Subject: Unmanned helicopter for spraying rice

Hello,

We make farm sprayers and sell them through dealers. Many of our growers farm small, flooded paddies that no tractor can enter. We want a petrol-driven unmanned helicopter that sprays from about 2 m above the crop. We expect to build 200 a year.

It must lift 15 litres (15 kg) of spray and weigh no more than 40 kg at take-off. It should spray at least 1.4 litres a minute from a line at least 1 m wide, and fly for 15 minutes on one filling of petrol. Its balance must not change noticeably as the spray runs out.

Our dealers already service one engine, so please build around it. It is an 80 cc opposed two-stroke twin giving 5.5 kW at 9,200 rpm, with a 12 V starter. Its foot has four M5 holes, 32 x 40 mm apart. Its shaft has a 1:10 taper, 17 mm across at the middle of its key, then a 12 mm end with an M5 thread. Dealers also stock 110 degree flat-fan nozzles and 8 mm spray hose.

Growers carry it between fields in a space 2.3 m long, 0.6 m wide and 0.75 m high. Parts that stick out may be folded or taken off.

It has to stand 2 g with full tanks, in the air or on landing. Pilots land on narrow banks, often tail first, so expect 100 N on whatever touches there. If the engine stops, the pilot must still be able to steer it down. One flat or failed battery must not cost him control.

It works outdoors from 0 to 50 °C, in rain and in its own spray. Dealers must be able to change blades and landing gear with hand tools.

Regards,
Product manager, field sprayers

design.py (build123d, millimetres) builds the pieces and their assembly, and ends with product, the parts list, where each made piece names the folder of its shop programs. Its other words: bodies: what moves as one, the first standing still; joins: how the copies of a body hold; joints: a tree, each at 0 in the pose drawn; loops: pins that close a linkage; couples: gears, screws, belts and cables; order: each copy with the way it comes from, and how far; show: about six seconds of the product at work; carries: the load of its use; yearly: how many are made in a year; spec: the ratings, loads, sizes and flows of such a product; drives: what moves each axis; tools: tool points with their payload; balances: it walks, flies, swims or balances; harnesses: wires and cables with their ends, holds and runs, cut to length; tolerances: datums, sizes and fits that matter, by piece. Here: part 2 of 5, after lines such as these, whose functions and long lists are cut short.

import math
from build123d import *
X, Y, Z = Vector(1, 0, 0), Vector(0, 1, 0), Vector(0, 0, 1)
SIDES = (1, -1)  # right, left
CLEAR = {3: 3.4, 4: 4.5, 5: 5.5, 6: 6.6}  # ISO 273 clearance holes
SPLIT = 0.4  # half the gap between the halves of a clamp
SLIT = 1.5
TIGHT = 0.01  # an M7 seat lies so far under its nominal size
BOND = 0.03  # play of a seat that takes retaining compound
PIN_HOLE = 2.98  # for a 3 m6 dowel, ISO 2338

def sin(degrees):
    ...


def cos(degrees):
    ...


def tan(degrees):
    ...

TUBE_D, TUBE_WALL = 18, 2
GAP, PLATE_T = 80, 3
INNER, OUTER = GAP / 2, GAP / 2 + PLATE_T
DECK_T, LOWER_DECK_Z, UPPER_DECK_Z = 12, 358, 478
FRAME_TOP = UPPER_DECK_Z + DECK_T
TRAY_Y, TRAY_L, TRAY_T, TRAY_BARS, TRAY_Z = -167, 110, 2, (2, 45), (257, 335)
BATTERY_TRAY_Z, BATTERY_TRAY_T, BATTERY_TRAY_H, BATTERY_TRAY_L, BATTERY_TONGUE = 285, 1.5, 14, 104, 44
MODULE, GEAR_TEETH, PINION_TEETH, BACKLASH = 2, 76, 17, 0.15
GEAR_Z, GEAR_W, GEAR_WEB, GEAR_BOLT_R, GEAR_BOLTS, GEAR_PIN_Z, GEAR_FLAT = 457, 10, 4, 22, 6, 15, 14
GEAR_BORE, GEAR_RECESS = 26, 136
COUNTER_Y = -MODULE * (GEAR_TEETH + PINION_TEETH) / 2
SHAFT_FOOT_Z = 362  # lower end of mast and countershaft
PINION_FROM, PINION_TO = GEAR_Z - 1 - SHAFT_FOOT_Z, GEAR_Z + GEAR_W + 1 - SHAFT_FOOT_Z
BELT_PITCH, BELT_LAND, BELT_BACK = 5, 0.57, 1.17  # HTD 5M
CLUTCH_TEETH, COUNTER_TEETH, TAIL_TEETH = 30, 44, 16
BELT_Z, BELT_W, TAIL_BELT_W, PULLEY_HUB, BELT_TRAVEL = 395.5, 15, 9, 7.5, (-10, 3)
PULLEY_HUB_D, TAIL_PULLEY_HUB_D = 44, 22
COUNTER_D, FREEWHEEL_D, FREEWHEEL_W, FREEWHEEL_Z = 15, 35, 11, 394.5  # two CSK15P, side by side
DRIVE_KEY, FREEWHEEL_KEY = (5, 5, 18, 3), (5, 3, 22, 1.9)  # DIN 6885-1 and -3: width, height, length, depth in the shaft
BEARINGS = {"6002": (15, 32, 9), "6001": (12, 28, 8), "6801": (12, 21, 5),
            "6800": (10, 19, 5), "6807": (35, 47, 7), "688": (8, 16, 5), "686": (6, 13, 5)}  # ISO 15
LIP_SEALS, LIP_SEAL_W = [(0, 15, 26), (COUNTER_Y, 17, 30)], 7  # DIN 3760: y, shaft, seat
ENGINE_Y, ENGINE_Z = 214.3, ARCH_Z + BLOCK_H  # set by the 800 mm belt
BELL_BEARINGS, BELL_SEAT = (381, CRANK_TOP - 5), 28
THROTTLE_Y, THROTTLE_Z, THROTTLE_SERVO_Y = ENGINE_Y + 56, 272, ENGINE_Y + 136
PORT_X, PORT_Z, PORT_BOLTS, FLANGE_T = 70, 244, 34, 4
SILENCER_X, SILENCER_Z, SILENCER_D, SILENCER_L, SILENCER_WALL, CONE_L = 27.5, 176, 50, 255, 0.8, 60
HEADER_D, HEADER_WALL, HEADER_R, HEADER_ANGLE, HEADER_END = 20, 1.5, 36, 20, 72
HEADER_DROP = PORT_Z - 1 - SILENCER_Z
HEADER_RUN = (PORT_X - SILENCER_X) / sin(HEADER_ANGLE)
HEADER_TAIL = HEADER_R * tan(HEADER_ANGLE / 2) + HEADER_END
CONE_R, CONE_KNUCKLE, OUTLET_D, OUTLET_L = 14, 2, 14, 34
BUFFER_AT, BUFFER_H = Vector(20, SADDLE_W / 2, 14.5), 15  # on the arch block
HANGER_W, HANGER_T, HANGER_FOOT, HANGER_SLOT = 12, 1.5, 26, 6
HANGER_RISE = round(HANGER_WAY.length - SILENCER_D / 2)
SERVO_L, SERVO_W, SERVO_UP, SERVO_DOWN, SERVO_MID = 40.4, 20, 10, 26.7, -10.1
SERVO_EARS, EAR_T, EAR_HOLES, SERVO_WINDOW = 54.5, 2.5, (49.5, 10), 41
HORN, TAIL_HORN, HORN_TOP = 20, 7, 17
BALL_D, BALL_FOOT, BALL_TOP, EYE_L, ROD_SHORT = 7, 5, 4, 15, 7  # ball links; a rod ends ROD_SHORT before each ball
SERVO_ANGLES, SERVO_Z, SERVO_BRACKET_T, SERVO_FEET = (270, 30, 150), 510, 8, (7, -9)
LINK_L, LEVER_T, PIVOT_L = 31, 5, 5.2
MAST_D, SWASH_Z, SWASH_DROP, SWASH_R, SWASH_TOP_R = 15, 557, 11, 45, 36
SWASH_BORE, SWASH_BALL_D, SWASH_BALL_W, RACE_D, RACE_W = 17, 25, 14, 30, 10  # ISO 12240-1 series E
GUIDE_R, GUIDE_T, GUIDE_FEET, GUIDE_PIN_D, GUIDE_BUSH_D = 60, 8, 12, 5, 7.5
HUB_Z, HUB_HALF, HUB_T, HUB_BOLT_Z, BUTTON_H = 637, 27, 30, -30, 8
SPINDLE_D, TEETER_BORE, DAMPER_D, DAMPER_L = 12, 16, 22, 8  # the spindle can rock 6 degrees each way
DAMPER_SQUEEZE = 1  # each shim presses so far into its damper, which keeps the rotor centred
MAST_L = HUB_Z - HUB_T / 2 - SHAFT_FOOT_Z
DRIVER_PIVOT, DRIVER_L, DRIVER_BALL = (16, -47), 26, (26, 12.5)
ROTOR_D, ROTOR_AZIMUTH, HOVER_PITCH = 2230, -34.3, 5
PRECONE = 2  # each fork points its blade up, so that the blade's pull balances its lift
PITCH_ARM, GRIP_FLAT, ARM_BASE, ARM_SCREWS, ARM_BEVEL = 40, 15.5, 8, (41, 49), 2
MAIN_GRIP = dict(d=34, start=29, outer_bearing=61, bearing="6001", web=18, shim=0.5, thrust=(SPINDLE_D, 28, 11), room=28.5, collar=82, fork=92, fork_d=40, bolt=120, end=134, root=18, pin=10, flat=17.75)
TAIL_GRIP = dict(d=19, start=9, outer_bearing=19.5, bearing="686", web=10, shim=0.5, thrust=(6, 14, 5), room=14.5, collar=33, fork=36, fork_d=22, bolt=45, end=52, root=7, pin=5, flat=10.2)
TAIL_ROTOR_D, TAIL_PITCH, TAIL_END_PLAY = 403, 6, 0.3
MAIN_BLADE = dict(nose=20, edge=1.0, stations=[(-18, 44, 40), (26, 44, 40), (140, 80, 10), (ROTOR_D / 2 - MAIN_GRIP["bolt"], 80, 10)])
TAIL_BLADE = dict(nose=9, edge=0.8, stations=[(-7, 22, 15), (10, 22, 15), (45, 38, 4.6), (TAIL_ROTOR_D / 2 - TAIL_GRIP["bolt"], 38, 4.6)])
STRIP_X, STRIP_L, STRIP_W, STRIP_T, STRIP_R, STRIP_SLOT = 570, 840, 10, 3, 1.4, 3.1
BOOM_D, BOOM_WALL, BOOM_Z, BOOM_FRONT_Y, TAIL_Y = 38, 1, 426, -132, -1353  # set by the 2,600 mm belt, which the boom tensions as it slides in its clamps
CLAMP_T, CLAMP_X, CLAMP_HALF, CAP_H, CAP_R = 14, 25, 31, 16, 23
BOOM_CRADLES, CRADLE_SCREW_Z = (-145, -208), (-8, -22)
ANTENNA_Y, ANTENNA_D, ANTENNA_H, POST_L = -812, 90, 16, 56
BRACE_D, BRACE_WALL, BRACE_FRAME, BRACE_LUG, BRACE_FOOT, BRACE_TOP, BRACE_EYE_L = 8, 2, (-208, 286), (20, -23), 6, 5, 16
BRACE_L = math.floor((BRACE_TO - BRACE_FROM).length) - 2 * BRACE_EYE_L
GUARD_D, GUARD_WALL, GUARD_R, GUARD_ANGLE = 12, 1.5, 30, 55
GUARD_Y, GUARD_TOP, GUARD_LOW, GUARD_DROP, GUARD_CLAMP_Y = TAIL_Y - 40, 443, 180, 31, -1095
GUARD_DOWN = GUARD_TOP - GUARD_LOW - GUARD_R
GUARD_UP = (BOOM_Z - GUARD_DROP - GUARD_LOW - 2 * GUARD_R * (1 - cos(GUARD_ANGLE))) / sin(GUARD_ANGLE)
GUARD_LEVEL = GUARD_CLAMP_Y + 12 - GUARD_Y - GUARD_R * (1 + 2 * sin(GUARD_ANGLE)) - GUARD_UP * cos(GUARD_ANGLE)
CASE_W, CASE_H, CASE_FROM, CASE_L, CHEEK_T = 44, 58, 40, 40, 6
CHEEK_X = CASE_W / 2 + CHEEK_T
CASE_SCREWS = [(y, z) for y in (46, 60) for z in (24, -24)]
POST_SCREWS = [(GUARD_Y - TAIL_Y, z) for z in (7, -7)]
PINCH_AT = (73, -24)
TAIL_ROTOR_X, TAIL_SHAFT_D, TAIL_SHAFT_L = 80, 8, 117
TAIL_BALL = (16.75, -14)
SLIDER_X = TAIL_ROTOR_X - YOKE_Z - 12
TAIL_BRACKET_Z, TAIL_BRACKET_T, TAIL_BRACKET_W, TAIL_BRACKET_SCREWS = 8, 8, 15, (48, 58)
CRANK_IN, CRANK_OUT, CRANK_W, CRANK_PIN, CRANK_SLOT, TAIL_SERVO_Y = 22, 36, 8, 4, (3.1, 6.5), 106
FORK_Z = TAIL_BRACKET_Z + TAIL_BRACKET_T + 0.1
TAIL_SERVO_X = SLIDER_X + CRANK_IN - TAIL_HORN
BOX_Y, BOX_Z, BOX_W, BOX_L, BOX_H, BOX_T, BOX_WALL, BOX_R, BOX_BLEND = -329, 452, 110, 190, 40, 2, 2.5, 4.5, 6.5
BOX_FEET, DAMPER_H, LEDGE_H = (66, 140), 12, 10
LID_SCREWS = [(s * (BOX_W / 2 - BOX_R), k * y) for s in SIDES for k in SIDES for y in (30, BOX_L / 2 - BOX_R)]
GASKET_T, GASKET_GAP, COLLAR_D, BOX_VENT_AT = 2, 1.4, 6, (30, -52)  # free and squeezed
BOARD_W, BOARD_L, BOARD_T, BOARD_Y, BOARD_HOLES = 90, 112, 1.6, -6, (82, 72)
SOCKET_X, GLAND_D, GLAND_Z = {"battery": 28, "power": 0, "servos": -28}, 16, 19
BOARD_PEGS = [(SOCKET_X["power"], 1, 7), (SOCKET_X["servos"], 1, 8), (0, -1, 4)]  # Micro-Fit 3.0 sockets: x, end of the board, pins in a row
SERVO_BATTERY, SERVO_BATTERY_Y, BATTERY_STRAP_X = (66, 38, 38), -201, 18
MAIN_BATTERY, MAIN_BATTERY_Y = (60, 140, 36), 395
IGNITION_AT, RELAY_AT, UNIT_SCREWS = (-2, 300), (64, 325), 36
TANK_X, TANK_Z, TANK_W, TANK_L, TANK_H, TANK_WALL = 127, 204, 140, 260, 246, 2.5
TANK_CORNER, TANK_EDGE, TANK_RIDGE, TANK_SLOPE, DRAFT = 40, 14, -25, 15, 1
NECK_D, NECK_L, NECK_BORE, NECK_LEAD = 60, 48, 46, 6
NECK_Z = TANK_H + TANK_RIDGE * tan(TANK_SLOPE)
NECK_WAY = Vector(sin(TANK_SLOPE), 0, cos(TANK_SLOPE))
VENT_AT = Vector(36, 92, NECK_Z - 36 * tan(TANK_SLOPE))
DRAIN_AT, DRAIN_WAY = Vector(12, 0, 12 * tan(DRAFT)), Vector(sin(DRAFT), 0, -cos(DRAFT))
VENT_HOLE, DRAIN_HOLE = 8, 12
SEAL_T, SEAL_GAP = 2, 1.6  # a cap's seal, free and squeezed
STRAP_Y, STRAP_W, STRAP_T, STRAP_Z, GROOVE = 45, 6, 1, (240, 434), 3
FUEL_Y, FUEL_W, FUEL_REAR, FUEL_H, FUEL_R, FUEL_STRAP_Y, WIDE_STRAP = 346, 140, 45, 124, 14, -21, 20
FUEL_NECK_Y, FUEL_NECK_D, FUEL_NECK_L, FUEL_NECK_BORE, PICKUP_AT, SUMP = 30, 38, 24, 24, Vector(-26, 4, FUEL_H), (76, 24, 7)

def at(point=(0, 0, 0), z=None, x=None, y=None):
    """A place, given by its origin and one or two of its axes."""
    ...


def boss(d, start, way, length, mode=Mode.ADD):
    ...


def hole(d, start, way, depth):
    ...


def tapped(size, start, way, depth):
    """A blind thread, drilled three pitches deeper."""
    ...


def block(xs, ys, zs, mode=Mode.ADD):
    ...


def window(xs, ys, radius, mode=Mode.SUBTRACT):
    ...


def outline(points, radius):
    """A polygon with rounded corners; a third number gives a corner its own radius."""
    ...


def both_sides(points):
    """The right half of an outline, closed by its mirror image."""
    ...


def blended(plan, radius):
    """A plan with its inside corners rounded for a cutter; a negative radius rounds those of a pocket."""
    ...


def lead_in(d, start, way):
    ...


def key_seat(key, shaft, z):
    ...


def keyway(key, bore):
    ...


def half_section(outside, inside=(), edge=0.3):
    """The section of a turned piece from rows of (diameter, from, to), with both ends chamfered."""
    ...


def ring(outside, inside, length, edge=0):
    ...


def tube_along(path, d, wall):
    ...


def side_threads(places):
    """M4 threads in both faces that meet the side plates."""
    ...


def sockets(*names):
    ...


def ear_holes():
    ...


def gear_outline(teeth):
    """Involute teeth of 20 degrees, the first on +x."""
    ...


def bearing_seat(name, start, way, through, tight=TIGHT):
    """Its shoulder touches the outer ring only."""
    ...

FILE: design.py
def header(side):
    knee = Vector(0, 0, -HEADER_DROP)
    turn = knee + Vector(-side * sin(HEADER_ANGLE), -cos(HEADER_ANGLE), 0) * HEADER_RUN
    way = (turn - knee).normalized()
    lead = HEADER_R * tan(HEADER_ANGLE / 2)
    with BuildPart() as part:
        with BuildLine() as path:
            Line((0, 0, 0), knee + Z * HEADER_R)
            TangentArc(knee + Z * HEADER_R, knee + way * HEADER_R, tangent=-Z)
            Line(knee + way * HEADER_R, turn - way * lead)
            TangentArc(turn - way * lead, turn - Y * lead, tangent=way)
            Line(turn - Y * lead, turn - Y * HEADER_TAIL)
        tube_along(path.wire(), HEADER_D, HEADER_WALL)
    return part.part


def make_right_header():
    return header(1)


def make_left_header():
    return header(-1)


def make_exhaust_flange():
    with BuildPart() as part:
        with BuildSketch():
            RectangleRounded(PORT_BOLTS + 14, 30, 10)
            Circle(HEADER_D / 2 + 0.1, mode=Mode.SUBTRACT)
            with GridLocations(PORT_BOLTS, 0, 2, 1):
                Circle(CLEAR[4] / 2, mode=Mode.SUBTRACT)
        extrude(amount=FLANGE_T)
    return part.part


def cone_mandrel():
    """The inside of a silencer's cone, as (r, z)."""
    return [(0, 0), (CONE_R, 0), (SILENCER_D / 2 - SILENCER_WALL, CONE_L)]


def silencer_cone(pipe):
    _, small, large = cone_mandrel()
    wall, bore = SILENCER_WALL, pipe / 2 + 0.1
    with BuildPart() as part:
        revolve(Plane.XZ * outline([(bore, 0), (*small, CONE_KNUCKLE), large, (large[0] + wall, CONE_L), (CONE_R + 0.83 * wall, -wall, CONE_KNUCKLE + wall), (bore, -wall)], 0), Axis.Z)
    return part.part


def make_inlet_cone():
    return silencer_cone(HEADER_D)


def make_outlet_cone():
    return silencer_cone(OUTLET_D)


def make_silencer_barrel():
    return ring(SILENCER_D, SILENCER_D - 2 * SILENCER_WALL, SILENCER_L)


def make_outlet_pipe():
    return ring(OUTLET_D, OUTLET_D - 2, OUTLET_L)


def make_silencer_hanger():
    """Its foot lies on the barrel, on z = 0. Its slot, and turning in the clamp, take up the scatter of the welded exhaust."""
    t, top = HANGER_T, HANGER_RISE + HANGER_SLOT + 3
    with BuildPart() as part:
        extrude(Plane.YZ * outline([(0, 0, 2 * t), (HANGER_FOOT, 0), (HANGER_FOOT, t), (t, t, t), (t, top), (0, top)], 0), HANGER_W / 2, both=True)
        with BuildSketch(Plane.XZ), Locations((0, HANGER_RISE)):
            SlotCenterToCenter(HANGER_SLOT, CLEAR[4], rotation=90)
        extrude(amount=-t, mode=Mode.SUBTRACT)
    return part.part


def make_silencer_clamp():  # its worm is in one with the housing
    """Round a barrel and its hanger's foot, which lies on +y."""
    r, corner = SILENCER_D / 2, Vector(HANGER_W / 2, SILENCER_D / 2 + HANGER_T)
    tangent = corner.normalized().rotate(Axis.Z, -math.degrees(math.acos(r / corner.length))) * r
    with BuildSketch() as loop:
        with BuildLine():
            Polyline(*both_sides([(tangent.X, tangent.Y), (corner.X, corner.Y)]))
            ThreePointArc(tangent, (0, -r), (-tangent.X, tangent.Y))
        make_face()
    with BuildPart() as part:
        add(strap(loop.sketch, 9))
        block((-6, 6), (corner.Y + 0.5, corner.Y + 9), (-5.5, 5.5))
        add(at((6, corner.Y + 5, 0), X) * hexagon(7, 6, 2))
    return part.part


def make_hanger_buffer():
    with BuildPart() as part:
        revolve(half_section([(4, -10, 0), (15, 0, BUFFER_H)], [(4, BUFFER_H - 5, BUFFER_H)]), Axis.Z)
    return part.part


# ---------------------------------------------------------------- Reduction

def pitch_radius(teeth):
    return teeth * BELT_PITCH / (2 * math.pi)


def pulley_half(belt):
    return belt / 2 + 2.5


def pulley_screw_z(belt):
    return pulley_half(belt) + PULLEY_HUB / 2


def pulley(teeth, belt, bore, hub):
    """Flanged HTD 5M pulley about the belt's middle, with its hub toward +z."""
    r, face = pitch_radius(teeth) - BELT_LAND, belt / 2 + 1
    with BuildPart() as part:
        with BuildSketch():
            Circle(r)
            with PolarLocations(r, teeth):
                SlotOverall(4.3, 3.1, mode=Mode.SUBTRACT)
        extrude(amount=face, both=True)
        for side in SIDES:
            boss(2 * r + 4, (0, 0, side * face), side * Z, 1.5)
        boss(hub, (0, 0, face + 1.5), Z, PULLEY_HUB)
        hole(bore, (0, 0, -20), Z, 60)
    return part.part


def make_clutch_pulley():
    with BuildPart() as part:
        add(pulley(CLUTCH_TEETH, BELT_W, BELL_SEAT, PULLEY_HUB_D))
        keyway(DRIVE_KEY, BELL_SEAT)
        hole(4, (0, 0, pulley_screw_z(BELT_W)), X, PULLEY_HUB_D)
    return part.part


def make_counter_pulley():
    with BuildPart() as part:
        add(pulley(COUNTER_TEETH, BELT_W, FREEWHEEL_D - 4, PULLEY_HUB_D))
        hole(FREEWHEEL_D, (0, 0, -pulley_half(BELT_W)), Z, 2 * FREEWHEEL_W)
    return part.part


def pinned_pulley(bore):
    with BuildPart() as part:
        add(pulley(TAIL_TEETH, TAIL_BELT_W, bore, TAIL_PULLEY_HUB_D))
        hole(PIN_HOLE, (-TAIL_PULLEY_HUB_D / 2, 0, pulley_screw_z(TAIL_BELT_W)), X, TAIL_PULLEY_HUB_D)
    return part.part


def make_freewheel():  # both rings in one
    with BuildPart() as part:
        add(ring(FREEWHEEL_D + 2 * TIGHT, COUNTER_D, FREEWHEEL_W, 0.4))
        keyway(FREEWHEEL_KEY, COUNTER_D)
    return part.part


def make_drive_belt():  # its teeth are left out
    span = ENGINE_Y - COUNTER_Y
    lean = math.degrees(math.asin((pitch_radius(COUNTER_TEETH) - pitch_radius(CLUTCH_TEETH)) / span))
    with BuildPart() as part:
        with BuildSketch():
            for grow, mode in ((BELT_BACK, Mode.ADD), (-BELT_LAND, Mode.SUBTRACT)):
                large, small = pitch_radius(COUNTER_TEETH) + grow, pitch_radius(CLUTCH_TEETH) + grow
                rear = [(s * large * cos(lean), large * sin(lean)) for s in SIDES]
                front = [(s * small * cos(lean), span + small * sin(lean)) for s in SIDES]
                with BuildLine():
                    ThreePointArc(rear[0], (0, -large), rear[1])
                    Line(rear[1], front[1])
                    ThreePointArc(front[1], (0, span + small), front[0])
                    Line(front[0], rear[0])
                make_face(mode=mode)
        extrude(amount=BELT_W / 2, both=True)
    return part.part


def make_tail_belt():  # its teeth are left out
    """Runs aft from the countershaft, with a quarter twist inside the boom."""
    span, thick, flat = COUNTER_Y - TAIL_Y, BELT_LAND + BELT_BACK, 20
    middle = pitch_radius(TAIL_TEETH) - BELT_LAND + thick / 2
    stations = [(0, 0)] + [(flat + (span - 2 * flat) * k / 9, 10 * k) for k in range(10)] + [(span, 90)]

    def section(aft, twist):
        return Pos(0, -aft, 0) * Rot(0, twist, 0) * Pos(middle, 0, 0) * Face.make_rect(thick, TAIL_BELT_W, Plane.XZ)

    with BuildPart() as part:
        for run in (0, 180):
            loft([section(aft, twist + run) for aft, twist in stations], ruled=True)
        revolve(section(0, 0), Axis.Z, 180)
        revolve(section(span, 270), Axis((0, -span, 0), X), 180)
    return part.part


def countershaft_rows():
    shoulder = BOOM_Z + pulley_screw_z(TAIL_BELT_W) + PULLEY_HUB / 2 - SHAFT_FOOT_Z
    deck = UPPER_DECK_Z - SHAFT_FOOT_Z
    return [(12, 0, 8), (COUNTER_D, 8, shoulder), (LIP_SEALS[1][1], shoulder, PINION_FROM), (MODULE * (PINION_TEETH + 2), PINION_FROM, PINION_TO),
            (16, PINION_TO, deck - 0.3), (12, deck - 0.3, deck + 8)]


def make_countershaft():
    """The pinion is cut on it. The freewheels drive it anticlockwise from above."""
    pin = BOOM_Z + pulley_screw_z(TAIL_BELT_W) - SHAFT_FOOT_Z
    rows = countershaft_rows()
    with BuildPart() as part:
        revolve(half_section([(min(d, 20), low, high) for d, low, high in rows]), Axis.Z)
        extrude(Pos(0, 0, PINION_FROM) * gear_outline(PINION_TEETH), PINION_TO - PINION_FROM, Z)
        key_seat(FREEWHEEL_KEY, COUNTER_D, FREEWHEEL_Z - SHAFT_FOOT_Z)
        hole(3, (-COUNTER_D, 0, pin), X, 2 * COUNTER_D)
    return part.part


def make_pulley_spacer():
    length = FREEWHEEL_Z - FREEWHEEL_W - LOWER_DECK_Z - DECK_T
    with BuildPart() as part:
        revolve(half_section([(20, 0, length - 2), (17, length - 2, length)], [(COUNTER_D + 0.1, 0, length)], 0.1), Axis.Z)
    return part.part


def make_main_gear():
    with BuildPart() as part:
        extrude(gear_outline(GEAR_TEETH), GEAR_W, Z)
        hole(GEAR_RECESS, (0, 0, GEAR_WEB), Z, GEAR_W)
        hole(GEAR_BORE, (0, 0, 0), Z, GEAR_W)
        for place in PolarLocations(GEAR_BOLT_R, GEAR_BOLTS):
            hole(4, place.position, Z, GEAR_WEB)
        for place in PolarLocations(52, 10):
            hole(25, place.position, Z, GEAR_WEB)
    return part.part


def make_gear_hub():
    """Its top carries the rotor's lift into the upper bearing."""
    top = UPPER_DECK_Z - GEAR_Z - 0.3
    with BuildPart() as part:
        revolve(half_section([(GEAR_BORE - 0.02, 0, GEAR_WEB), (54, GEAR_WEB, GEAR_W), (34, GEAR_W, top - 1), (20, top - 1, top)], [(MAST_D, 0, top)]), Axis.Z)
        for place in PolarLocations(GEAR_BOLT_R, GEAR_BOLTS):
            hole(CLEAR[4], place.position, Z, GEAR_W)
        block((-15, 15), (GEAR_FLAT, 20), (GEAR_W, top), Mode.SUBTRACT)
        hole(5.1, (0, 0, GEAR_PIN_Z), Y, 20)
        hole(5, (0, 0, GEAR_PIN_Z), -Y, 20)
    return part.part


def make_mast():
    with BuildPart() as part:
        revolve(half_section([(12, 0, 8), (MAST_D, 8, MAST_L)], edge=0.5), Axis.Z)
        for z in (GEAR_Z + GEAR_PIN_Z, HUB_Z + HUB_BOLT_Z):
            hole(5.1, (0, MAST_D, z - SHAFT_FOOT_Z), -Y, 2 * MAST_D)
    return part.part


# ---------------------------------------------------------------- Servos and links

def make_servo():
    """The ears' underside lies on z = 0, the output on the z axis."""
    with BuildPart() as part:
        with BuildSketch(Plane.XY.offset(-SERVO_DOWN)), Locations((SERVO_MID, 0)):
            RectangleRounded(SERVO_L, SERVO_W, 2)
        extrude(amount=SERVO_DOWN + SERVO_UP)
        with BuildSketch():
            with Locations((SERVO_MID, 0)):
                RectangleRounded(SERVO_EARS, SERVO_W - 1, 2)
            with Locations(*ear_holes()):
                Circle(CLEAR[3] / 2, mode=Mode.SUBTRACT)
        extrude(amount=EAR_T)
        for side in SIDES:
            for z in (-11, -15, -19):  # cooling grooves
                block((SERVO_MID - 16, SERVO_MID + 16), (side * 9.4, side * 11), (z, z + 1.5), Mode.SUBTRACT)
        boss(13, (0, 0, SERVO_UP), Z, 1.6)
        hole(6, (0, 0, SERVO_UP + 1.6), -Z, 8)
    return part.part


def servo_horn(reach):
    """The output shaft with its aluminium horn."""
    with BuildPart() as part:
        boss(5.9, (0, 0, SERVO_UP - 6.3), Z, 10)
        with BuildSketch(Plane.XY.offset(HORN_TOP)):
            Circle(6)
            SlotCenterPoint((reach / 2, 0), (reach, 0), 8)
        extrude(amount=-LEVER_T)
        boss(5.5, (0, 0, HORN_TOP), Z, 1.2)
        hole(3, (reach, 0, HORN_TOP), -Z, LEVER_T)
    return part.part


def make_servo_bracket():
    """Drawn as its servo is; +y points down to the deck."""
    foot, half = SERVO_Z - FRAME_TOP, SERVO_WINDOW / 2
    with BuildPart() as part:
        with BuildSketch(), Locations((SERVO_MID, 0)):
            add(outline(both_sides([(29, foot), (29, -SERVO_W / 2), (half, -SERVO_W / 2), (half, SERVO_W / 2 + 3.5, 3.5)]), 1))
        extrude(amount=-SERVO_BRACKET_T)
        for x, y in ear_holes():
            hole(3, (x, y, 0), -Z, SERVO_BRACKET_T)
        for x in SERVO_FEET:
            hole(4, (x, foot, -SERVO_BRACKET_T / 2), -Y, 10)
    return part.part


def link_ball(d, bore, foot, top):
    with BuildPart() as part:
        Sphere(d / 2)
        boss(bore + 1.2, (0, 0, -foot), Z, foot + top)
        boss(bore + 3, (0, 0, -foot), Z, 0.8)
        hole(bore + 0.1, (0, 0, -foot), Z, foot + top)
    return part.part


def make_link_eye():
    with BuildPart() as part:
        Cylinder(5, 3)
        block((0, 7), (-2.2, 2.2), (-1.5, 1.5))
        boss(5.5, (5.5, 0, 0), X, EYE_L - 5.5)
        hole(3, (EYE_L, 0, 0), -X, EYE_L - ROD_SHORT + 1)
        Sphere(BALL_D / 2 + 0.03, mode=Mode.SUBTRACT)
    return part.part


def control_rod(centres):
    """Threaded M3 at both ends, for ball links that stand so far apart. Their nylon grips the thread as a lock nut does."""
    return ring(3, 0, round(centres) - 2 * ROD_SHORT)


def make_swash_rod():
    return control_rod(SWASH_Z - SWASH_DROP - SERVO_Z)


def make_pitch_rod():
    return control_rod(math.hypot(HUB_Z + PITCH_ARM * sin(HOVER_PITCH) - SWASH_Z, PITCH_ARM - SWASH_TOP_R))


def make_throttle_rod():
    return control_rod(THROTTLE_SERVO_Y - THROTTLE_Y)


def make_tail_rod():
    return control_rod(TAIL_SERVO_Y - CRANK_OUT)


def make_hinged_link():
    """Hinged at one end; a stud joins it to a ball link."""
    end = LINK_L - EYE_L
    with BuildPart() as part:
        with BuildSketch():
            Circle(4)
            window((0, end), (-3, 3), 0.5, Mode.ADD)
            add(outline([(0, -4), (0, 4), (end - 4, 3), (end - 4, -3)], 0))
        extrude(amount=LEVER_T / 2, both=True)
        hole(4, (0, 0, -LEVER_T), Z, 2 * LEVER_T)
        tapped(3, (end, 0, 0), -X, 7)
    return part.part


def make_pivot_screw():
    """Shoulder screw: 4 mm shoulder, M3 thread."""
    with BuildPart() as part:
        revolve(half_section([(3, -PIVOT_L - 4.5, -PIVOT_L), (3.96, -PIVOT_L, 0), (7, 0, 3)]), Axis.Z)
        key_socket(2.5, 3)
    return part.part


# ---------------------------------------------------------------- Swashplate

def make_swash_ball():
    with BuildPart() as part:
        Sphere(SWASH_BALL_D / 2)
        Box(RACE_D, RACE_D, SWASH_BALL_W, mode=Mode.INTERSECT)
        hole(SWASH_BORE, (0, 0, -12), Z, 24)
    return part.part


def make_swash_sleeve():
    """Bonded into the ball; it slides on the mast."""
    half = SWASH_BALL_W / 2
    with BuildPart() as part:
        revolve(half_section([(SWASH_BORE - BOND, -half - 4, half), (20, half, half + 2)], [(MAST_D + 0.05, -half - 4, half + 2)], 0.2), Axis.Z)
    return part.part


def make_swash_race():
    with BuildPart() as part:
        Cylinder(RACE_D / 2, RACE_W)
        Sphere(SWASH_BALL_D / 2 + 0.03, mode=Mode.SUBTRACT)
    return part.part


def make_turning_ring():
    lug = 2 * (DRIVER_BALL[1] - BALL_FOOT)
    with BuildPart() as part:
        with BuildSketch() as plan:
            Circle(19.5)
            RectangleRounded(2 * DRIVER_BALL[0] + 9, lug, 1.5)
            RectangleRounded(10, 2 * (SWASH_TOP_R - BALL_FOOT), 1.5)
            fillet([v for v in plan.vertices() if abs(math.hypot(v.X, v.Y) - 19.5) < 0.01], 4.5)
        extrude(amount=4, both=True)
        boss(38, (0, 0, -4), -Z, 3)
        boss(BEARINGS["6807"][0] - BOND, (0, 0, -7), -Z, 7)
        hole(RACE_D + BOND, (0, 0, RACE_W / 2), -Z, RACE_W)
        hole(RACE_D - 3, (0, 0, 4), -Z, 18)
        lead_in(RACE_D + BOND, (0, 0, 4), -Z)
        for side in SIDES:
            hole(3, (side * DRIVER_BALL[0], -lug, 0), Y, 2 * lug)
            tapped(3, (0, side * (SWASH_TOP_R - BALL_FOOT), 0), -side * Y, 6.5)
    return part.part


def make_fixed_ring():
    arm = SWASH_R - BALL_FOOT
    with BuildPart() as part:
        with BuildSketch() as plan:
            Circle(27)
            with PolarLocations(arm / 2, 3):
                RectangleRounded(arm, 10, 1.5)
            fillet([v for v in plan.vertices() if abs(math.hypot(v.X, v.Y) - 27) < 0.01], 7)
        extrude(amount=5, both=True)
        hole(BEARINGS["6807"][1] + BOND, (0, 0, 5), -Z, 8)
        hole(43, (0, 0, 5), -Z, 10)
        lead_in(BEARINGS["6807"][1] + BOND, (0, 0, 5), -Z)
        for place in PolarLocations(1, 3):
            tapped(3, place.position * arm, -place.position, 6.5)
    return part.part


def make_guide_pin():
    with BuildPart() as part:
        revolve(half_section([(GUIDE_PIN_D, 0, 22)]), Axis.Z)
        tapped(3, (0, 0, 0), Z, 7)
    return part.part


def make_guide_bush():
    """Slides on the guide pin, and rides in the fork."""
    waist = GUIDE_T / 2 + 1.4
    with BuildPart() as part:
        revolve(half_section([(10, -waist - 1.5, -waist), (GUIDE_BUSH_D, -waist, waist), (10, waist, waist + 1.5)], [(GUIDE_PIN_D + 0.1, -10, 10)], 0), Axis.Z)
    return part.part


def make_swash_guide():
    pin = SWASH_Z - SWASH_DROP - FRAME_TOP
    with BuildPart() as part:
        with BuildSketch():
            slot = GUIDE_BUSH_D / 2 + 0.1
            add(outline(both_sides([(11, 0), (11, 22), (8.5, pin + 26), (slot, pin + 26), (slot, pin - 24, 3.5)]), 1))
        extrude(amount=GUIDE_T / 2, both=True)
        for side in SIDES:
            tapped(4, (side * GUIDE_FEET / 2, 0, 0), Y, 10)
    return part.part


def make_driver_arm():
    with BuildPart() as part:
        with BuildSketch():
            SlotCenterPoint((DRIVER_L / 2, 0), (DRIVER_L, 0), 9)
        extrude(amount=LEVER_T)
        hole(4, (0, 0, 0), Z, LEVER_T)
        hole(3, (DRIVER_L, 0, 0), Z, LEVER_T)
    return part.part


# ---------------------------------------------------------------- Rotors

def make_rotor_hub():
    half, (pivot_x, pivot_z) = HUB_T / 2, DRIVER_PIVOT
    foot = pivot_z - 6
    side_view = [(pivot_x + 6, foot), (pivot_x + 6, pivot_z + 4), (13, pivot_z + 12, 7), (13, -22, 7), (HUB_HALF, -half + 1), (HUB_HALF, half)]
    with BuildPart() as part:
        extrude(Plane.XZ * outline(both_sides(side_view), 3), half, both=True)
        hole(MAST_D, (0, 0, foot), Z, -half - foot + 1)
        lead_in(MAST_D, (0, 0, foot), Z)
        hole(TEETER_BORE, (-HUB_HALF, 0, 0), X, 2 * HUB_HALF)
        hole(5.1, (0, -half, HUB_BOLT_Z), Y, HUB_T)
        hole(4, (0, 0, half), -Z, half)
        for side in SIDES:
            hole(DAMPER_D, (side * HUB_HALF, 0, 0), -side * X, DAMPER_L)  # damper seat
            tapped(3, (side * pivot_x, side * half, pivot_z), -side * Y, 6)
    return part.part


def make_head_button():
    with BuildPart() as part:
        revolve(half_section([(16, 0, BUTTON_H - 4), (56, BUTTON_H - 4, BUTTON_H)], [(CLEAR[4], 0, BUTTON_H), (8, BUTTON_H - 4, BUTTON_H)], 0), Axis.Z)
        chamfer(part.edges().group_by(Axis.Z)[-1].sort_by(SortBy.LENGTH)[-1], 2)
    return part.part


def thrust_end(g):
    """Where a grip's stack of bearings ends."""
    return g["outer_bearing"] + BEARINGS[g["bearing"]][2] + g["shim"] + g["thrust"][2]


def make_spindle():
    half = thrust_end(MAIN_GRIP)
    with BuildPart() as part:
        revolve(half_section([(SPINDLE_D, -half, half)]), Axis.Z)
        for side in SIDES:
            tapped(6, (0, 0, side * half), -side * Z, 12)
    return part.part


def make_spindle_shim():
    return ring(SPINDLE_D + 3.5, SPINDLE_D + 0.05, MAIN_GRIP["start"] - HUB_HALF + DAMPER_SQUEEZE)


def grip_body(g, precone=0):
    """A bearing each side of a web, room for the thrust bearing, and the fork, which leans toward -x about the bolt's middle."""
    _, seat, width = BEARINGS[g["bearing"]]
    start, outer, bolt, end, r = g["start"], g["outer_bearing"], g["bolt"], g["end"], g["fork_d"] / 2
    revolve(half_section([(g["d"], start, g["collar"]), (g["fork_d"], g["collar"], end)],
                         [(seat - TIGHT, start, start + width), (g["web"], start, end), (seat - TIGHT, outer, end), (g["room"], outer + width, end)]), Axis.Z)
    with Locations(Pos(0, 0, bolt) * Rot(0, -precone, 0)):
        block((-g["root"] / 2, g["root"] / 2), (-r, r), (g["fork"] - bolt, r), Mode.SUBTRACT)
        for side in SIDES:
            block((side * g["flat"], side * (r + 1)), (-r, r), (bolt - end, r), Mode.SUBTRACT)
        hole(g["pin"], (-r, 0, 0), X, 2 * r)


def make_main_grip():
    with BuildPart() as part:
        grip_body(MAIN_GRIP, PRECONE)
        block((-10, 10), (-GRIP_FLAT, -20), (0, 56), Mode.SUBTRACT)
        for z in ARM_SCREWS:
            hole(4, (0, 0, z), -Y, 20)
    return part.part


def make_pitch_arm():
    face, back = PITCH_ARM - BALL_FOOT, GRIP_FLAT + ARM_BASE
    plan = [(55, GRIP_FLAT), (55, back), (34, back, 5), (8, face), (-5, face), (-5, face - 10), (8, face - 10, 5), (27, 19.5, 5), (30, GRIP_FLAT)]
    with BuildPart() as part:
        extrude(outline([(x, -y, *r) for x, y, *r in plan], 1.5), 5, both=True)
        extrude(Plane.YZ * outline([(-face, -5), (ARM_BEVEL - face, -5), (-face, ARM_BEVEL - 5)], 0), 20, both=True, mode=Mode.SUBTRACT)  # clears the link's shank
        for x in ARM_SCREWS:
            hole(CLEAR[4], (x, 0, 0), -Y, 30)
        tapped(3, (0, -face, 0), Y, 6)
    return part.part


def aerofoil(blade, chord, thickness, t):
    """A point (y, z) of the upper skin; t runs from 0 at the leading edge to 1 at the trailing edge."""
    u = t * t
    naca = 0.2969 * t - 0.126 * u - 0.3516 * u ** 2 + 0.2843 * u ** 3 - 0.1036 * u ** 4
    return chord * u - blade["nose"], 5 * thickness * naca + u * blade["edge"] / 2


def rotor_blade(blade, grip):  # skin, spar, foam core and root bush in one
    sections = []
    for x, chord, thickness in blade["stations"]:
        upper = [aerofoil(blade, chord, thickness, k / 12) for k in range(13)]
        points = [(x, y, z) for y, z in upper[::-1]] + [(x, y, -z) for y, z in upper[1:]]
        sections.append(Face(Wire([Edge.make_spline(points, parameters=list(range(25))), Edge.make_line(points[-1], points[0])])))
    with BuildPart() as part:
        loft(sections, ruled=True)
        Box(ROTOR_D, 200, grip["root"], mode=Mode.INTERSECT)
        hole(grip["pin"], (0, 0, -10), Z, 20)
    return part.part


def make_main_rotor_blade():
    with BuildPart() as part:
        add(rotor_blade(MAIN_BLADE, MAIN_GRIP))
        with BuildSketch(Plane.XZ.offset(MAIN_BLADE["nose"] - STRIP_W)), Locations((STRIP_X, 0)):
            SlotCenterToCenter(STRIP_L, STRIP_SLOT)
        extrude(amount=2 * STRIP_W, mode=Mode.SUBTRACT)
    return part.part


def make_nose_strip():
    """Moulded into the blade, it brings the centre of mass to 26 % of the chord and takes the wear of the spray."""
    with BuildPart() as part:
        with BuildSketch(Plane.YZ):
            RectangleRounded(STRIP_W, STRIP_T, STRIP_R)
        extrude(amount=STRIP_L / 2, both=True)
    return part.part


def make_tail_rotor_blade():
    return rotor_blade(TAIL_BLADE, TAIL_GRIP)


# ---------------------------------------------------------------- Boom

def make_tail_boom():
    return ring(BOOM_D, BOOM_D - 2 * BOOM_WALL, BOOM_FRONT_Y - TAIL_Y - CASE_FROM)


def cap_body(half, height):
    """The arched half of a boom clamp, with an ear on each side."""
    with BuildSketch(mode=Mode.PRIVATE) as face:
        Circle(CAP_R)
        split(bisect_by=Plane.XZ.offset(-SPLIT), keep=Keep.BOTTOM)
        window((-half, half), (SPLIT, height), 1, Mode.ADD)
        fillet([v for v in face.vertices() if abs(v.Y - height) < 0.01 and abs(v.X) < CAP_R], 4.5)
        Circle(BOOM_D / 2, mode=Mode.SUBTRACT)
    extrude(face.sketch, CLAMP_T / 2, both=True)


def cradle_body(points):
    """The tapped half of a boom clamp."""
    extrude(outline(both_sides(points), 1), CLAMP_T / 2, both=True)
    hole(BOOM_D, (0, 0, -CLAMP_T), Z, 2 * CLAMP_T)
    for side in SIDES:
        tapped(4, (side * CLAMP_X, -SPLIT, 0), -Y, 10)


def make_boom_cap():
    with BuildPart() as part:
        cap_body(CLAMP_HALF, CAP_H)
        for side in SIDES:
            hole(CLEAR[4], (side * CLAMP_X, 0, 0), Y, CAP_R)
    return part.part


def make_boom_cradle():
    with BuildPart() as part:
        cradle_body([(INNER, -28), (INNER, -SPLIT)])
        side_threads([(z, 0) for z in CRADLE_SCREW_Z])
    return part.part


def make_box_bracket():
    top = BOX_Z - DAMPER_H - BOOM_Z
    with BuildPart() as part:
        cap_body(BOX_FEET[0] / 2 + 6, top)
        for side in SIDES:
            hole(4, (side * CLAMP_X, 0, 0), Y, CAP_R)
            tapped(3, (side * BOX_FEET[0] / 2, top, 0), -Y, 7)
    return part.part


def make_brace_clamp():
    x, y = BRACE_LUG
    with BuildPart() as part:
        cradle_body([(x, y - 5), (x, y + 7.5, 3.5), (CLAMP_HALF, y + 8), (CLAMP_HALF, -SPLIT)])
        for side in SIDES:
            tapped(4, (side * x, y, 0), -side * X, 10.5)
    return part.part


def make_guard_clamp():
    with BuildPart() as part:
        cradle_body([(8, -GUARD_DROP - 12, 3), (13, -23, 6), (CLAMP_HALF, -14), (CLAMP_HALF, -SPLIT)])
        hole(GUARD_D + 0.1, (0, -GUARD_DROP, -CLAMP_T), Z, 2 * CLAMP_T)
        hole(4, (0, -GUARD_DROP, 0), -Y, 15)
    return part.part


def make_antenna_post():
    with BuildPart() as part:
        revolve(half_section([(11, 0, POST_L)]), Axis.Z)
        tapped(4, (0, 0, 0), Z, 11.5)
        tapped(4, (0, 0, POST_L), -Z, 11.5)
    return part.part


def make_antenna():
    with BuildPart() as part:
        revolve(Plane.XZ * outline([(0, 0, 0), (ANTENNA_D / 2, 0, 2), (ANTENNA_D / 2, ANTENNA_H - 5, 6), (20, ANTENNA_H, 60), (0, ANTENNA_H, 0)], 0), Axis.Z)
        for side in SIDES:
            hole(CLEAR[4], (side * CLAMP_X, 0, 0), Z, ANTENNA_H)
            hole(8, (side * CLAMP_X, 0, PLATE_T), Z, ANTENNA_H)
        sockets("antenna")
    return part.part


def make_boom_brace():
    with BuildPart() as part:
        revolve(half_section([(BRACE_D, 0, BRACE_L)], [(BRACE_D - 2 * BRACE_WALL, 0, BRACE_L)], 0), Axis.Z)
        tapped(5, (0, 0, 0), Z, 12)
        tapped(5, (0, 0, BRACE_L), -Z, 12)
    return part.part


def make_brace_eye():
    with BuildPart() as part:
        Cylinder(7, 5)
        block((0, 9), (-3, 3), (-2.5, 2.5))
        boss(BRACE_D, (8, 0, 0), X, BRACE_EYE_L - 8)
        boss(5, (BRACE_EYE_L, 0, 0), X, 10)
        Sphere(5.03, mode=Mode.SUBTRACT)
    return part.part


def make_status_lamp():  # the slit of its clip is left out
    """Clips round a brace."""
    with BuildPart() as part:
        boss(BRACE_D + 3, (0, 0, -6), Z, 12)
        boss(10, (0, 0, 0), Y, 13)
        with Locations((0, 13, 0)):
            Sphere(6)
        hole(BRACE_D, (0, 0, -8), Z, 16)
    return part.part


def make_tail_guard():
    """Drawn from the top of its rear leg."""
    with BuildPart() as part:
        with BuildLine(mode=Mode.PRIVATE) as path:
            leg = Line((0, 0), (0, -GUARD_DOWN))
            toe = JernArc(leg @ 1, leg % 1, GUARD_R, 90 + GUARD_ANGLE)
            rise = PolarLine(toe @ 1, GUARD_UP, GUARD_ANGLE)
            knee = JernArc(rise @ 1, rise % 1, GUARD_R, -GUARD_ANGLE)
            PolarLine(knee @ 1, GUARD_LEVEL, 0)
        tube_along(Plane.YZ * path.wire(), GUARD_D, GUARD_WALL)
    return part.part

# ---------------------------------------------------------------- Tail case and tail rotor

def make_tail_clamp():
    """Slit along its underside; drawn from the boom's end."""
    half = CASE_W / 2
    with BuildPart() as part:
        with BuildSketch(Plane.XZ):
            add(outline(both_sides([(half, -CASE_H / 2), (half, CASE_H / 2), (10, CASE_H / 2), (5, 23, 7)]), 2))
        extrude(amount=-CASE_L)
        hole(BOOM_D, (0, 0, 0), Y, CASE_L)
        block((-SLIT / 2, SLIT / 2), (0, CASE_L), (-CASE_H, 0), Mode.SUBTRACT)
        for side in SIDES:
            for y, z in CASE_SCREWS:
                tapped(3, (side * half, y - CASE_FROM, z), -side * X, 7)
        pinch = Vector(0, PINCH_AT[0] - CASE_FROM, PINCH_AT[1])
        hole(CLEAR[4], pinch, -X, half)
        tapped(4, pinch, X, 10)
    return part.part


def make_tail_cheek():
    """Drawn with x forward; the same on both sides."""
    rear = GUARD_Y - TAIL_Y - 9
    upper = [(rear, 14), (10, 15, 20), (38, CASE_H / 2), (66, CASE_H / 2)]
    with BuildPart() as part:
        extrude(outline(upper + [(x, -y, *r) for x, y, *r in reversed(upper)], 4), CHEEK_T)
        bearing_seat("688", (0, 0, 0), Z, CHEEK_T)
        hole(24, (27, 0, 0), Z, CHEEK_T)
        hole(15, (-21, 0, 0), Z, CHEEK_T)
        for x, y in CASE_SCREWS + POST_SCREWS:
            hole(CLEAR[3], (x, y, 0), Z, CHEEK_T)
        for side in SIDES:
            for x in TAIL_BRACKET_SCREWS:
                hole(3, (x, side * (TAIL_BRACKET_Z + TAIL_BRACKET_T / 2), 0), Z, CHEEK_T)
    return part.part


def make_guard_post():
    with BuildPart() as part:
        with BuildSketch():
            window((-CASE_W / 2, CASE_W / 2), (-11, 9), 2, Mode.ADD)
        extrude(amount=12, both=True)
        hole(GUARD_D + 0.1, (0, 0, -12), Z, 24)
        hole(4, (0, 0, 0), -Y, 12)
        for side in SIDES:
            for _, z in POST_SCREWS:
                tapped(3, (side * CASE_W / 2, 0, z), -side * X, 7)
    return part.part


def make_tail_shaft():
    """Drawn from the middle of the case."""
    start = -CHEEK_X - 1
    with BuildPart() as part:
        revolve(half_section([(TAIL_SHAFT_D, start, start + TAIL_SHAFT_L)]), Axis.Z)
        for z in (-pulley_screw_z(TAIL_BELT_W), TAIL_ROTOR_X):
            hole(3, (-5, 0, z), X, 10)
    return part.part


def make_tail_spacer():
    return ring(10.5, 8.1, PULLEY_HUB, 0.2)


def make_tail_hub():
    """Both blade spindles in one piece, along z. Its shoulders leave the grips end play, so the screws don't load the bearings."""
    half, shoulder = thrust_end(TAIL_GRIP), TAIL_GRIP["start"] - TAIL_END_PLAY
    with BuildPart() as part:
        revolve(half_section([(6, -half, half), (8, -shoulder, shoulder), (16, -8, 8)], edge=0.2), Axis.Z)
        hole(TAIL_SHAFT_D, (-8, 0, 0), X, 16)
        hole(PIN_HOLE, (0, -8, 0), Y, 16)
        for side in SIDES:
            tapped(4, (0, 0, side * half), -side * Z, 8.5)
    return part.part


def make_tail_grip():
    with BuildPart() as part:
        grip_body(TAIL_GRIP)
        block((-5, 5), (TAIL_BALL[1] + BALL_FOOT, -10), (0, TAIL_BALL[0] + 5), Mode.SUBTRACT)
        hole(3, (0, 0, TAIL_BALL[0]), -Y, 10)
    return part.part


def make_slider_sleeve():
    with BuildPart() as part:
        revolve(half_section([(12.5, 0, 1), (10 - BOND, 1, 19)], [(TAIL_SHAFT_D + 0.05, 0, 19)], 0.2), Axis.Z)
    return part.part


def make_slider_ring():
    with BuildPart() as part:
        revolve(half_section([(30, -3.5, 3)], [(16, -3.5, 3), (BEARINGS["6800"][1] + BOND, -2.5, 3)]), Axis.Z)
        for side in SIDES:
            hole(PIN_HOLE, (0, 0, 0), side * X, 15)
    return part.part


def make_pitch_yoke():
    face, y = TAIL_BALL[0] - PIVOT_L / 2, TAIL_BALL[1]
    half = [(3, y - 4), (face, y - 4), (face, y + 6), (7, 5, 8)]
    with BuildPart() as part:
        extrude(outline(half + [(-a, -b, *r) for a, b, *r in half], 1), 3.5, both=True)
        boss(12.5, (0, 0, 0), Z, 9.5)
        hole(10, (0, 0, -4), Z, 14)
        for side in SIDES:
            tapped(3, (side * face, side * y, 0), -side * X, 6)
    return part.part


def make_bellcrank():
    """It straddles its bracket. Its fork pushes the slider by two opposite pins, so that the sleeve doesn't cock."""
    (slot, depth), top, tip, throat = CRANK_SLOT, FORK_Z + LEVER_T, -CRANK_OUT - 4, 17.5 - CRANK_OUT
    side_view = [(4.5, top, 0), (tip, top), (tip, FORK_Z), (throat, FORK_Z, 8), (throat, -FORK_Z, 8), (tip, -FORK_Z), (tip, -top), (-11, -top, 10), (-11, -1, 4.5), (4.5, -1)]
    with BuildPart() as part:
        with BuildSketch(Plane.YZ):
            add(outline(side_view, 1))
            with Locations((0, TAIL_BRACKET_Z + TAIL_BRACKET_T / 2)):
                SlotCenterToCenter(12, TAIL_BRACKET_T + 0.2, mode=Mode.SUBTRACT)
        extrude(amount=CRANK_W / 2, both=True)
        block((0, CRANK_IN + 4), (-4.5, 4.5), (FORK_Z, top))
        block((-slot / 2, slot / 2), (tip, tip + depth), (-top, top), Mode.SUBTRACT)
        hole(CRANK_PIN + 0.05, (0, 0, -top), Z, 2 * top)
        hole(3, (CRANK_IN, 0, FORK_Z), Z, LEVER_T)
    return part.part


def tail_servo_place():
    """Hangs under its bracket, measured from the tail shaft's middle."""
    return at((TAIL_SERVO_X, TAIL_SERVO_Y, TAIL_BRACKET_Z - EAR_T), Z, Y)


def make_tail_servo_bracket():
    """Drawn from the tail shaft's middle, its underside on z = 0."""
    rear, front = (TAIL_SERVO_Y + SERVO_MID + s * SERVO_WINDOW / 2 for s in (-1, 1))
    foot, spine, tip = CHEEK_X + TAIL_BRACKET_W, CHEEK_X + 6, CHEEK_X + 33
    plan = [(CHEEK_X, CRANK_OUT - 5), (foot, CRANK_OUT - 5), (foot, rear - 8.5, 3.5), (tip, rear - 8.5), (tip, rear), (spine, rear, 3.5), (spine, front, 3.5), (tip, front), (tip, front + 8.5), (CHEEK_X, front + 8.5)]
    with BuildPart() as part:
        extrude(outline(plan, 1), TAIL_BRACKET_T)
        hole(CRANK_PIN - 2 * TIGHT, (SLIDER_X, CRANK_OUT, 0), Z, TAIL_BRACKET_T)
        for x, y in ear_holes():
            hole(3, (TAIL_SERVO_X + y, TAIL_SERVO_Y + x, 0), Z, TAIL_BRACKET_T)
        for y in TAIL_BRACKET_SCREWS:
            hole(CLEAR[3], (CHEEK_X, y, TAIL_BRACKET_T / 2), X, TAIL_BRACKET_W)
    return part.part


# ---------------------------------------------------------------- Controller and electrics

def box_pocket(ledges=()):
    """The inside of the box, round the bosses of the lid's screws and the ledges under the board."""
    with BuildSketch(mode=Mode.PRIVATE) as plan:
        Rectangle(BOX_W - 2 * BOX_WALL, BOX_L - 2 * BOX_WALL)
        with Locations(*LID_SCREWS):
            Circle(BOX_R, mode=Mode.SUBTRACT)
        for x, y in ledges:
            SlotCenterPoint((math.copysign(BOX_W / 2, x), y), (x, y), 2 * BOX_R + 1, mode=Mode.SUBTRACT)
    return blended(plan.sketch, -BOX_BLEND)


def board_screws():
    return [(s * BOARD_HOLES[0] / 2, BOARD_Y + k * BOARD_HOLES[1] / 2) for s in SIDES for k in SIDES]


def gland_places():
    """Battery lead, engine loom and head loom in front; the boom's loom behind."""
    return [at((x, BOX_L / 2, GLAND_Z), Y, Z) for x in SOCKET_X.values()] + [at((0, -BOX_L / 2, GLAND_Z), -Y, Z)]


def make_box_base():
    """The lid is screwed down onto collars, which set the gasket's squeeze. The dampers' studs are bedded in sealant."""
    with BuildPart() as part:
        with BuildSketch():
            RectangleRounded(BOX_W, BOX_L, BOX_R)
        extrude(amount=BOX_H - GASKET_GAP)
        extrude(Pos(0, 0, BOX_T) * box_pocket(board_screws()), LEDGE_H - BOX_T, Z, mode=Mode.SUBTRACT)
        extrude(Pos(0, 0, LEDGE_H) * box_pocket(), BOX_H, Z, mode=Mode.SUBTRACT)
        for x, y in LID_SCREWS:
            boss(COLLAR_D, (x, y, BOX_H), -Z, GASKET_GAP)
            tapped(3, (x, y, BOX_H), -Z, 7)
        for x, y in board_screws():
            tapped(3, (x, y, LEDGE_H), -Z, 5.2)
        for place in [*GridLocations(*BOX_FEET, 2, 2), Pos(*BOX_VENT_AT)]:
            hole(CLEAR[3], place.position, Z, BOX_T)
        for place in gland_places():
            hole(GLAND_D + 0.2, place.position, -z_way(place), BOX_WALL)
    return part.part


def box_cover(thickness, holes, frame=0):
    with BuildPart() as part:
        with BuildSketch():
            RectangleRounded(BOX_W, BOX_L, BOX_R)
            with Locations(*LID_SCREWS):
                Circle(holes / 2, mode=Mode.SUBTRACT)
            if frame:
                RectangleRounded(BOX_W - 2 * frame, BOX_L - 2 * frame, BOX_R, mode=Mode.SUBTRACT)
        extrude(amount=thickness)
    return part.part


def make_box_lid():
    return box_cover(BOX_T, CLEAR[3])


def make_box_gasket():
    """Closed-cell EPDM."""
    return box_cover(GASKET_T, COLLAR_D, frame=10)


def cable_gland(bore):  # body, seal and dome nut in one, drawn tight
    """Each loom is blocked with adhesive-lined sleeve where its gland grips it."""
    with BuildPart() as part:
        revolve(half_section([(GLAND_D, -8, 0), (18, 0, 23)], edge=0.7), Axis.Z)
        for z, height in ((1, 4.5), (6.5, 8)):
            add(Pos(0, 0, z) * hexagon(19, height, 1))
        hole(bore, (0, 0, -8), Z, 31)
    return part.part


def make_cable_gland():
    return cable_gland(8.6)


def make_boom_gland():
    return cable_gland(5.4)


def make_controller_board():
    with BuildPart() as part:
        with BuildSketch():
            Rectangle(BOARD_W, BOARD_L)
            with GridLocations(*BOARD_HOLES, 2, 2):
                Circle(1.6, mode=Mode.SUBTRACT)
            for x, side, pins in BOARD_PEGS:
                with Locations((x, side * (BOARD_L / 2 - 4.6))), GridLocations(3 * pins - 7.3, 0, 2, 1):
                    Circle(1.5, mode=Mode.SUBTRACT)
        extrude(amount=BOARD_T)
    return part.part


def make_box_damper():
    with BuildPart() as part:
        revolve(half_section([(3, -6, DAMPER_H + 7), (10, 0, DAMPER_H)]), Axis.Z)
    return part.part


def cased_unit(size, radius, *plugs):
    """A battery or module that stands on z = 0."""
    with BuildPart() as part:
        Box(*size, align=(Align.CENTER, Align.CENTER, Align.MIN))
        fillet(part.edges(), radius)
        sockets(*plugs)
    return part.part


def screwed_unit(size, *plugs):
    with BuildPart() as part:
        add(cased_unit(size, 2, *plugs))
        for side in SIDES:
            hole(3, (0, side * UNIT_SCREWS / 2, 0), Z, 8)
    return part.part


def make_aerial():
    """Snaps onto a tube of the landing gear, which lies along z."""
    with BuildPart() as part:
        boss(TUBE_D + 4, (0, 0, -6), Z, 12)
        boss(7, (0, 0, 0), X, 22)
        boss(3, (0, 0, 0), X, 90)
        hole(TUBE_D, (0, 0, -6), Z, 12)
        block((-TUBE_D, -3.5), (-TUBE_D, TUBE_D), (-6, 6), Mode.SUBTRACT)
    return part.part


def make_stop_switch():  # in one with its toggle
    with BuildPart() as part:
        block((-6.5, 6.5), (-4, 4), (-13, -PLATE_T))
        block((-5, 5), (-0.4, 0.4), (-18, -13))
        boss(6, (0, 0, -PLATE_T), Z, 8)
        boss(3, (0, 0, 5), Z, 10)
    return part.part


def strap(loop, width):  # a closed loop without buckle or overlap
    """Webbing drawn tight round an outline."""
    with BuildPart() as part:
        with BuildSketch():
            add(loop)
            offset(amount=STRAP_T)
            add(loop, mode=Mode.SUBTRACT)
        extrude(amount=width / 2, both=True)
    return part.part


def make_battery_strap():
    half, top = SERVO_BATTERY[1] / 2, SERVO_BATTERY[2]
    edge = TRAY_Y - TRAY_L / 2 - SERVO_BATTERY_Y
    return strap(outline([(edge, -TRAY_T), (half, -TRAY_T), (half, top, 4), (-half, top, 4), (edge, 0)], 0), 10)


def make_main_battery_strap():
    """Lengthwise round the battery and its tray."""
    half = MAIN_BATTERY[1] / 2
    return strap(outline(both_sides([(half, -BATTERY_TRAY_T), (half, MAIN_BATTERY[2], 4)]), 0), WIDE_STRAP)


# ---------------------------------------------------------------- Tanks

TANK_MOUTH, FUEL_MOUTH = at(Z * NECK_Z + NECK_WAY * NECK_L, NECK_WAY), Pos(0, FUEL_NECK_Y, FUEL_H + FUEL_NECK_L)


def neck_thread(d, half_turns, play=0.0):
    """A coarse right-hand bead that runs down from a neck's mouth, half a turn a piece."""
    foot, crest = d / 2 - 0.5, d / 2 + 1.5 + play
    section = Plane.XZ * outline([(foot, -1.5 - play), (crest, -0.6 - play), (crest, 0.6 + play), (foot, 1.5 + play)], 0)
    bead = Solid.sweep(section.face(), Edge.make_helix(NECK_LEAD, NECK_LEAD / 2, d / 2), is_frenet=True)
    return [Pos(0, 0, -7 - k * NECK_LEAD / 2) * Rot(0, 0, 90 + 180 * k) * bead for k in half_turns]


def tank_corners(inset):
    """The tank's outline seen from behind: a shoulder that slopes outward, and draft from the parting at x = 0."""
    half, lean = TANK_W / 2 - inset, tan(DRAFT)
    top, shoulder = TANK_H - inset, NECK_Z - inset / cos(TANK_SLOPE)
    ridge = (shoulder - top) / tan(TANK_SLOPE)
    return [(-half, inset + half * lean), (0, inset, 200), (half, inset + half * lean), (half, shoulder - half * tan(TANK_SLOPE)),
            (ridge, top, 30 - inset), (-half, top - (half + ridge) * lean)]


def tank_body(inset):
    half, end, corner = TANK_W / 2 - inset, TANK_L / 2 - inset, TANK_CORNER - inset
    narrow = end - half * tan(DRAFT)
    with BuildPart(mode=Mode.PRIVATE) as body:
        extrude(outline([(half, -narrow), (half, narrow), (0, end, 200), (-half, narrow), (-half, -narrow), (0, -end, 200)], corner), TANK_H + 1)
        extrude(Plane.XZ * outline(tank_corners(inset), 0), TANK_L, both=True, mode=Mode.INTERSECT)
        fillet([e for e in body.edges() if e.bounding_box().size.Z < TANK_H / 2], TANK_EDGE - inset)
        with Locations(*[(TANK_W / 2 - GROOVE, s * STRAP_Y, 0) for s in SIDES]):  # the straps lie in these grooves
            floor = STRAP_W / 2 + 1 + 0.3 * inset
            add(extrude(outline([(-inset, -floor), (8 - inset, -floor - 12), (8 - inset, floor + 12), (-inset, floor)], 0), TANK_H, mode=Mode.PRIVATE), mode=Mode.SUBTRACT)
        with Locations(at((0, 0, NECK_Z), NECK_WAY)):
            add(filler_neck(NECK_D, NECK_L, inset))
        fillet(body.edges(Select.NEW), 2 + inset)
        if not inset:
            add([TANK_MOUTH * bead for bead in neck_thread(NECK_D, (1, 2, 3))])
    return body.part


def filler_neck(d, length, inset):
    r, top = d / 2 - inset, length - inset
    return revolve(Plane.XZ * outline([(0, -12), (r, -12), (r, top, 5 - inset), (0, top)], 0), Axis.Z, mode=Mode.PRIVATE)


def make_chemical_tank():
    with BuildPart() as part:
        add(tank_body(0))
        add(tank_body(TANK_WALL), mode=Mode.SUBTRACT)
        hole(NECK_BORE, Z * NECK_Z + NECK_WAY * (NECK_L + 1), -NECK_WAY, 8)
        hole(VENT_HOLE, VENT_AT + NECK_WAY, -NECK_WAY, 8)
        hole(DRAIN_HOLE, DRAIN_AT + DRAIN_WAY, -DRAIN_WAY, 8)
    return part.part


def make_tank_strap():
    """Round the tank, and through two slots in the side plate."""
    inner_low, keel, outer_low, outer_top, ridge, inner_top = tank_corners(0)
    groove, near, far = TANK_W / 2 - GROOVE, OUTER - TANK_X, INNER - TANK_X
    low, high = (z - TANK_Z for z in STRAP_Z)
    return strap(outline([(far, low), (near, low), (inner_low[0] + 6, inner_low[1] - 0.1, TANK_EDGE), keel, (groove, outer_low[1] - 0.1, 6),
                          (groove, outer_top[1] + GROOVE * tan(TANK_SLOPE), 4), ridge, (inner_top[0] + 10, inner_top[1] + 0.2, TANK_EDGE), (far, high)], 0), STRAP_W)


def screw_cap(neck, depth, ribs, breather=0):
    """Drawn from the neck's rim."""
    with BuildPart() as part:
        revolve(half_section([(neck + 8, -depth, 4)], [(neck + 0.6, -depth, SEAL_GAP)], 1), Axis.Z)
        add(neck_thread(neck, range(0, 7), 0.2), mode=Mode.SUBTRACT)
        with Locations((0, 0, 1 - depth / 2)), PolarLocations(neck / 2 + 4, ribs):
            Box(2, 3, depth - 2)
        if breather:
            hole(breather, (0, 0, 0), Z, 4)
    return part.part


def cap_seal(neck):
    return ring(neck + 0.6, neck - 18, SEAL_T)


def grommet(d):
    """Rows of a stem whose lip snaps behind a tank's wall."""
    return [(d, -7, 0), (d + 0.7, -TANK_WALL - 1.4, -TANK_WALL - 0.2)]
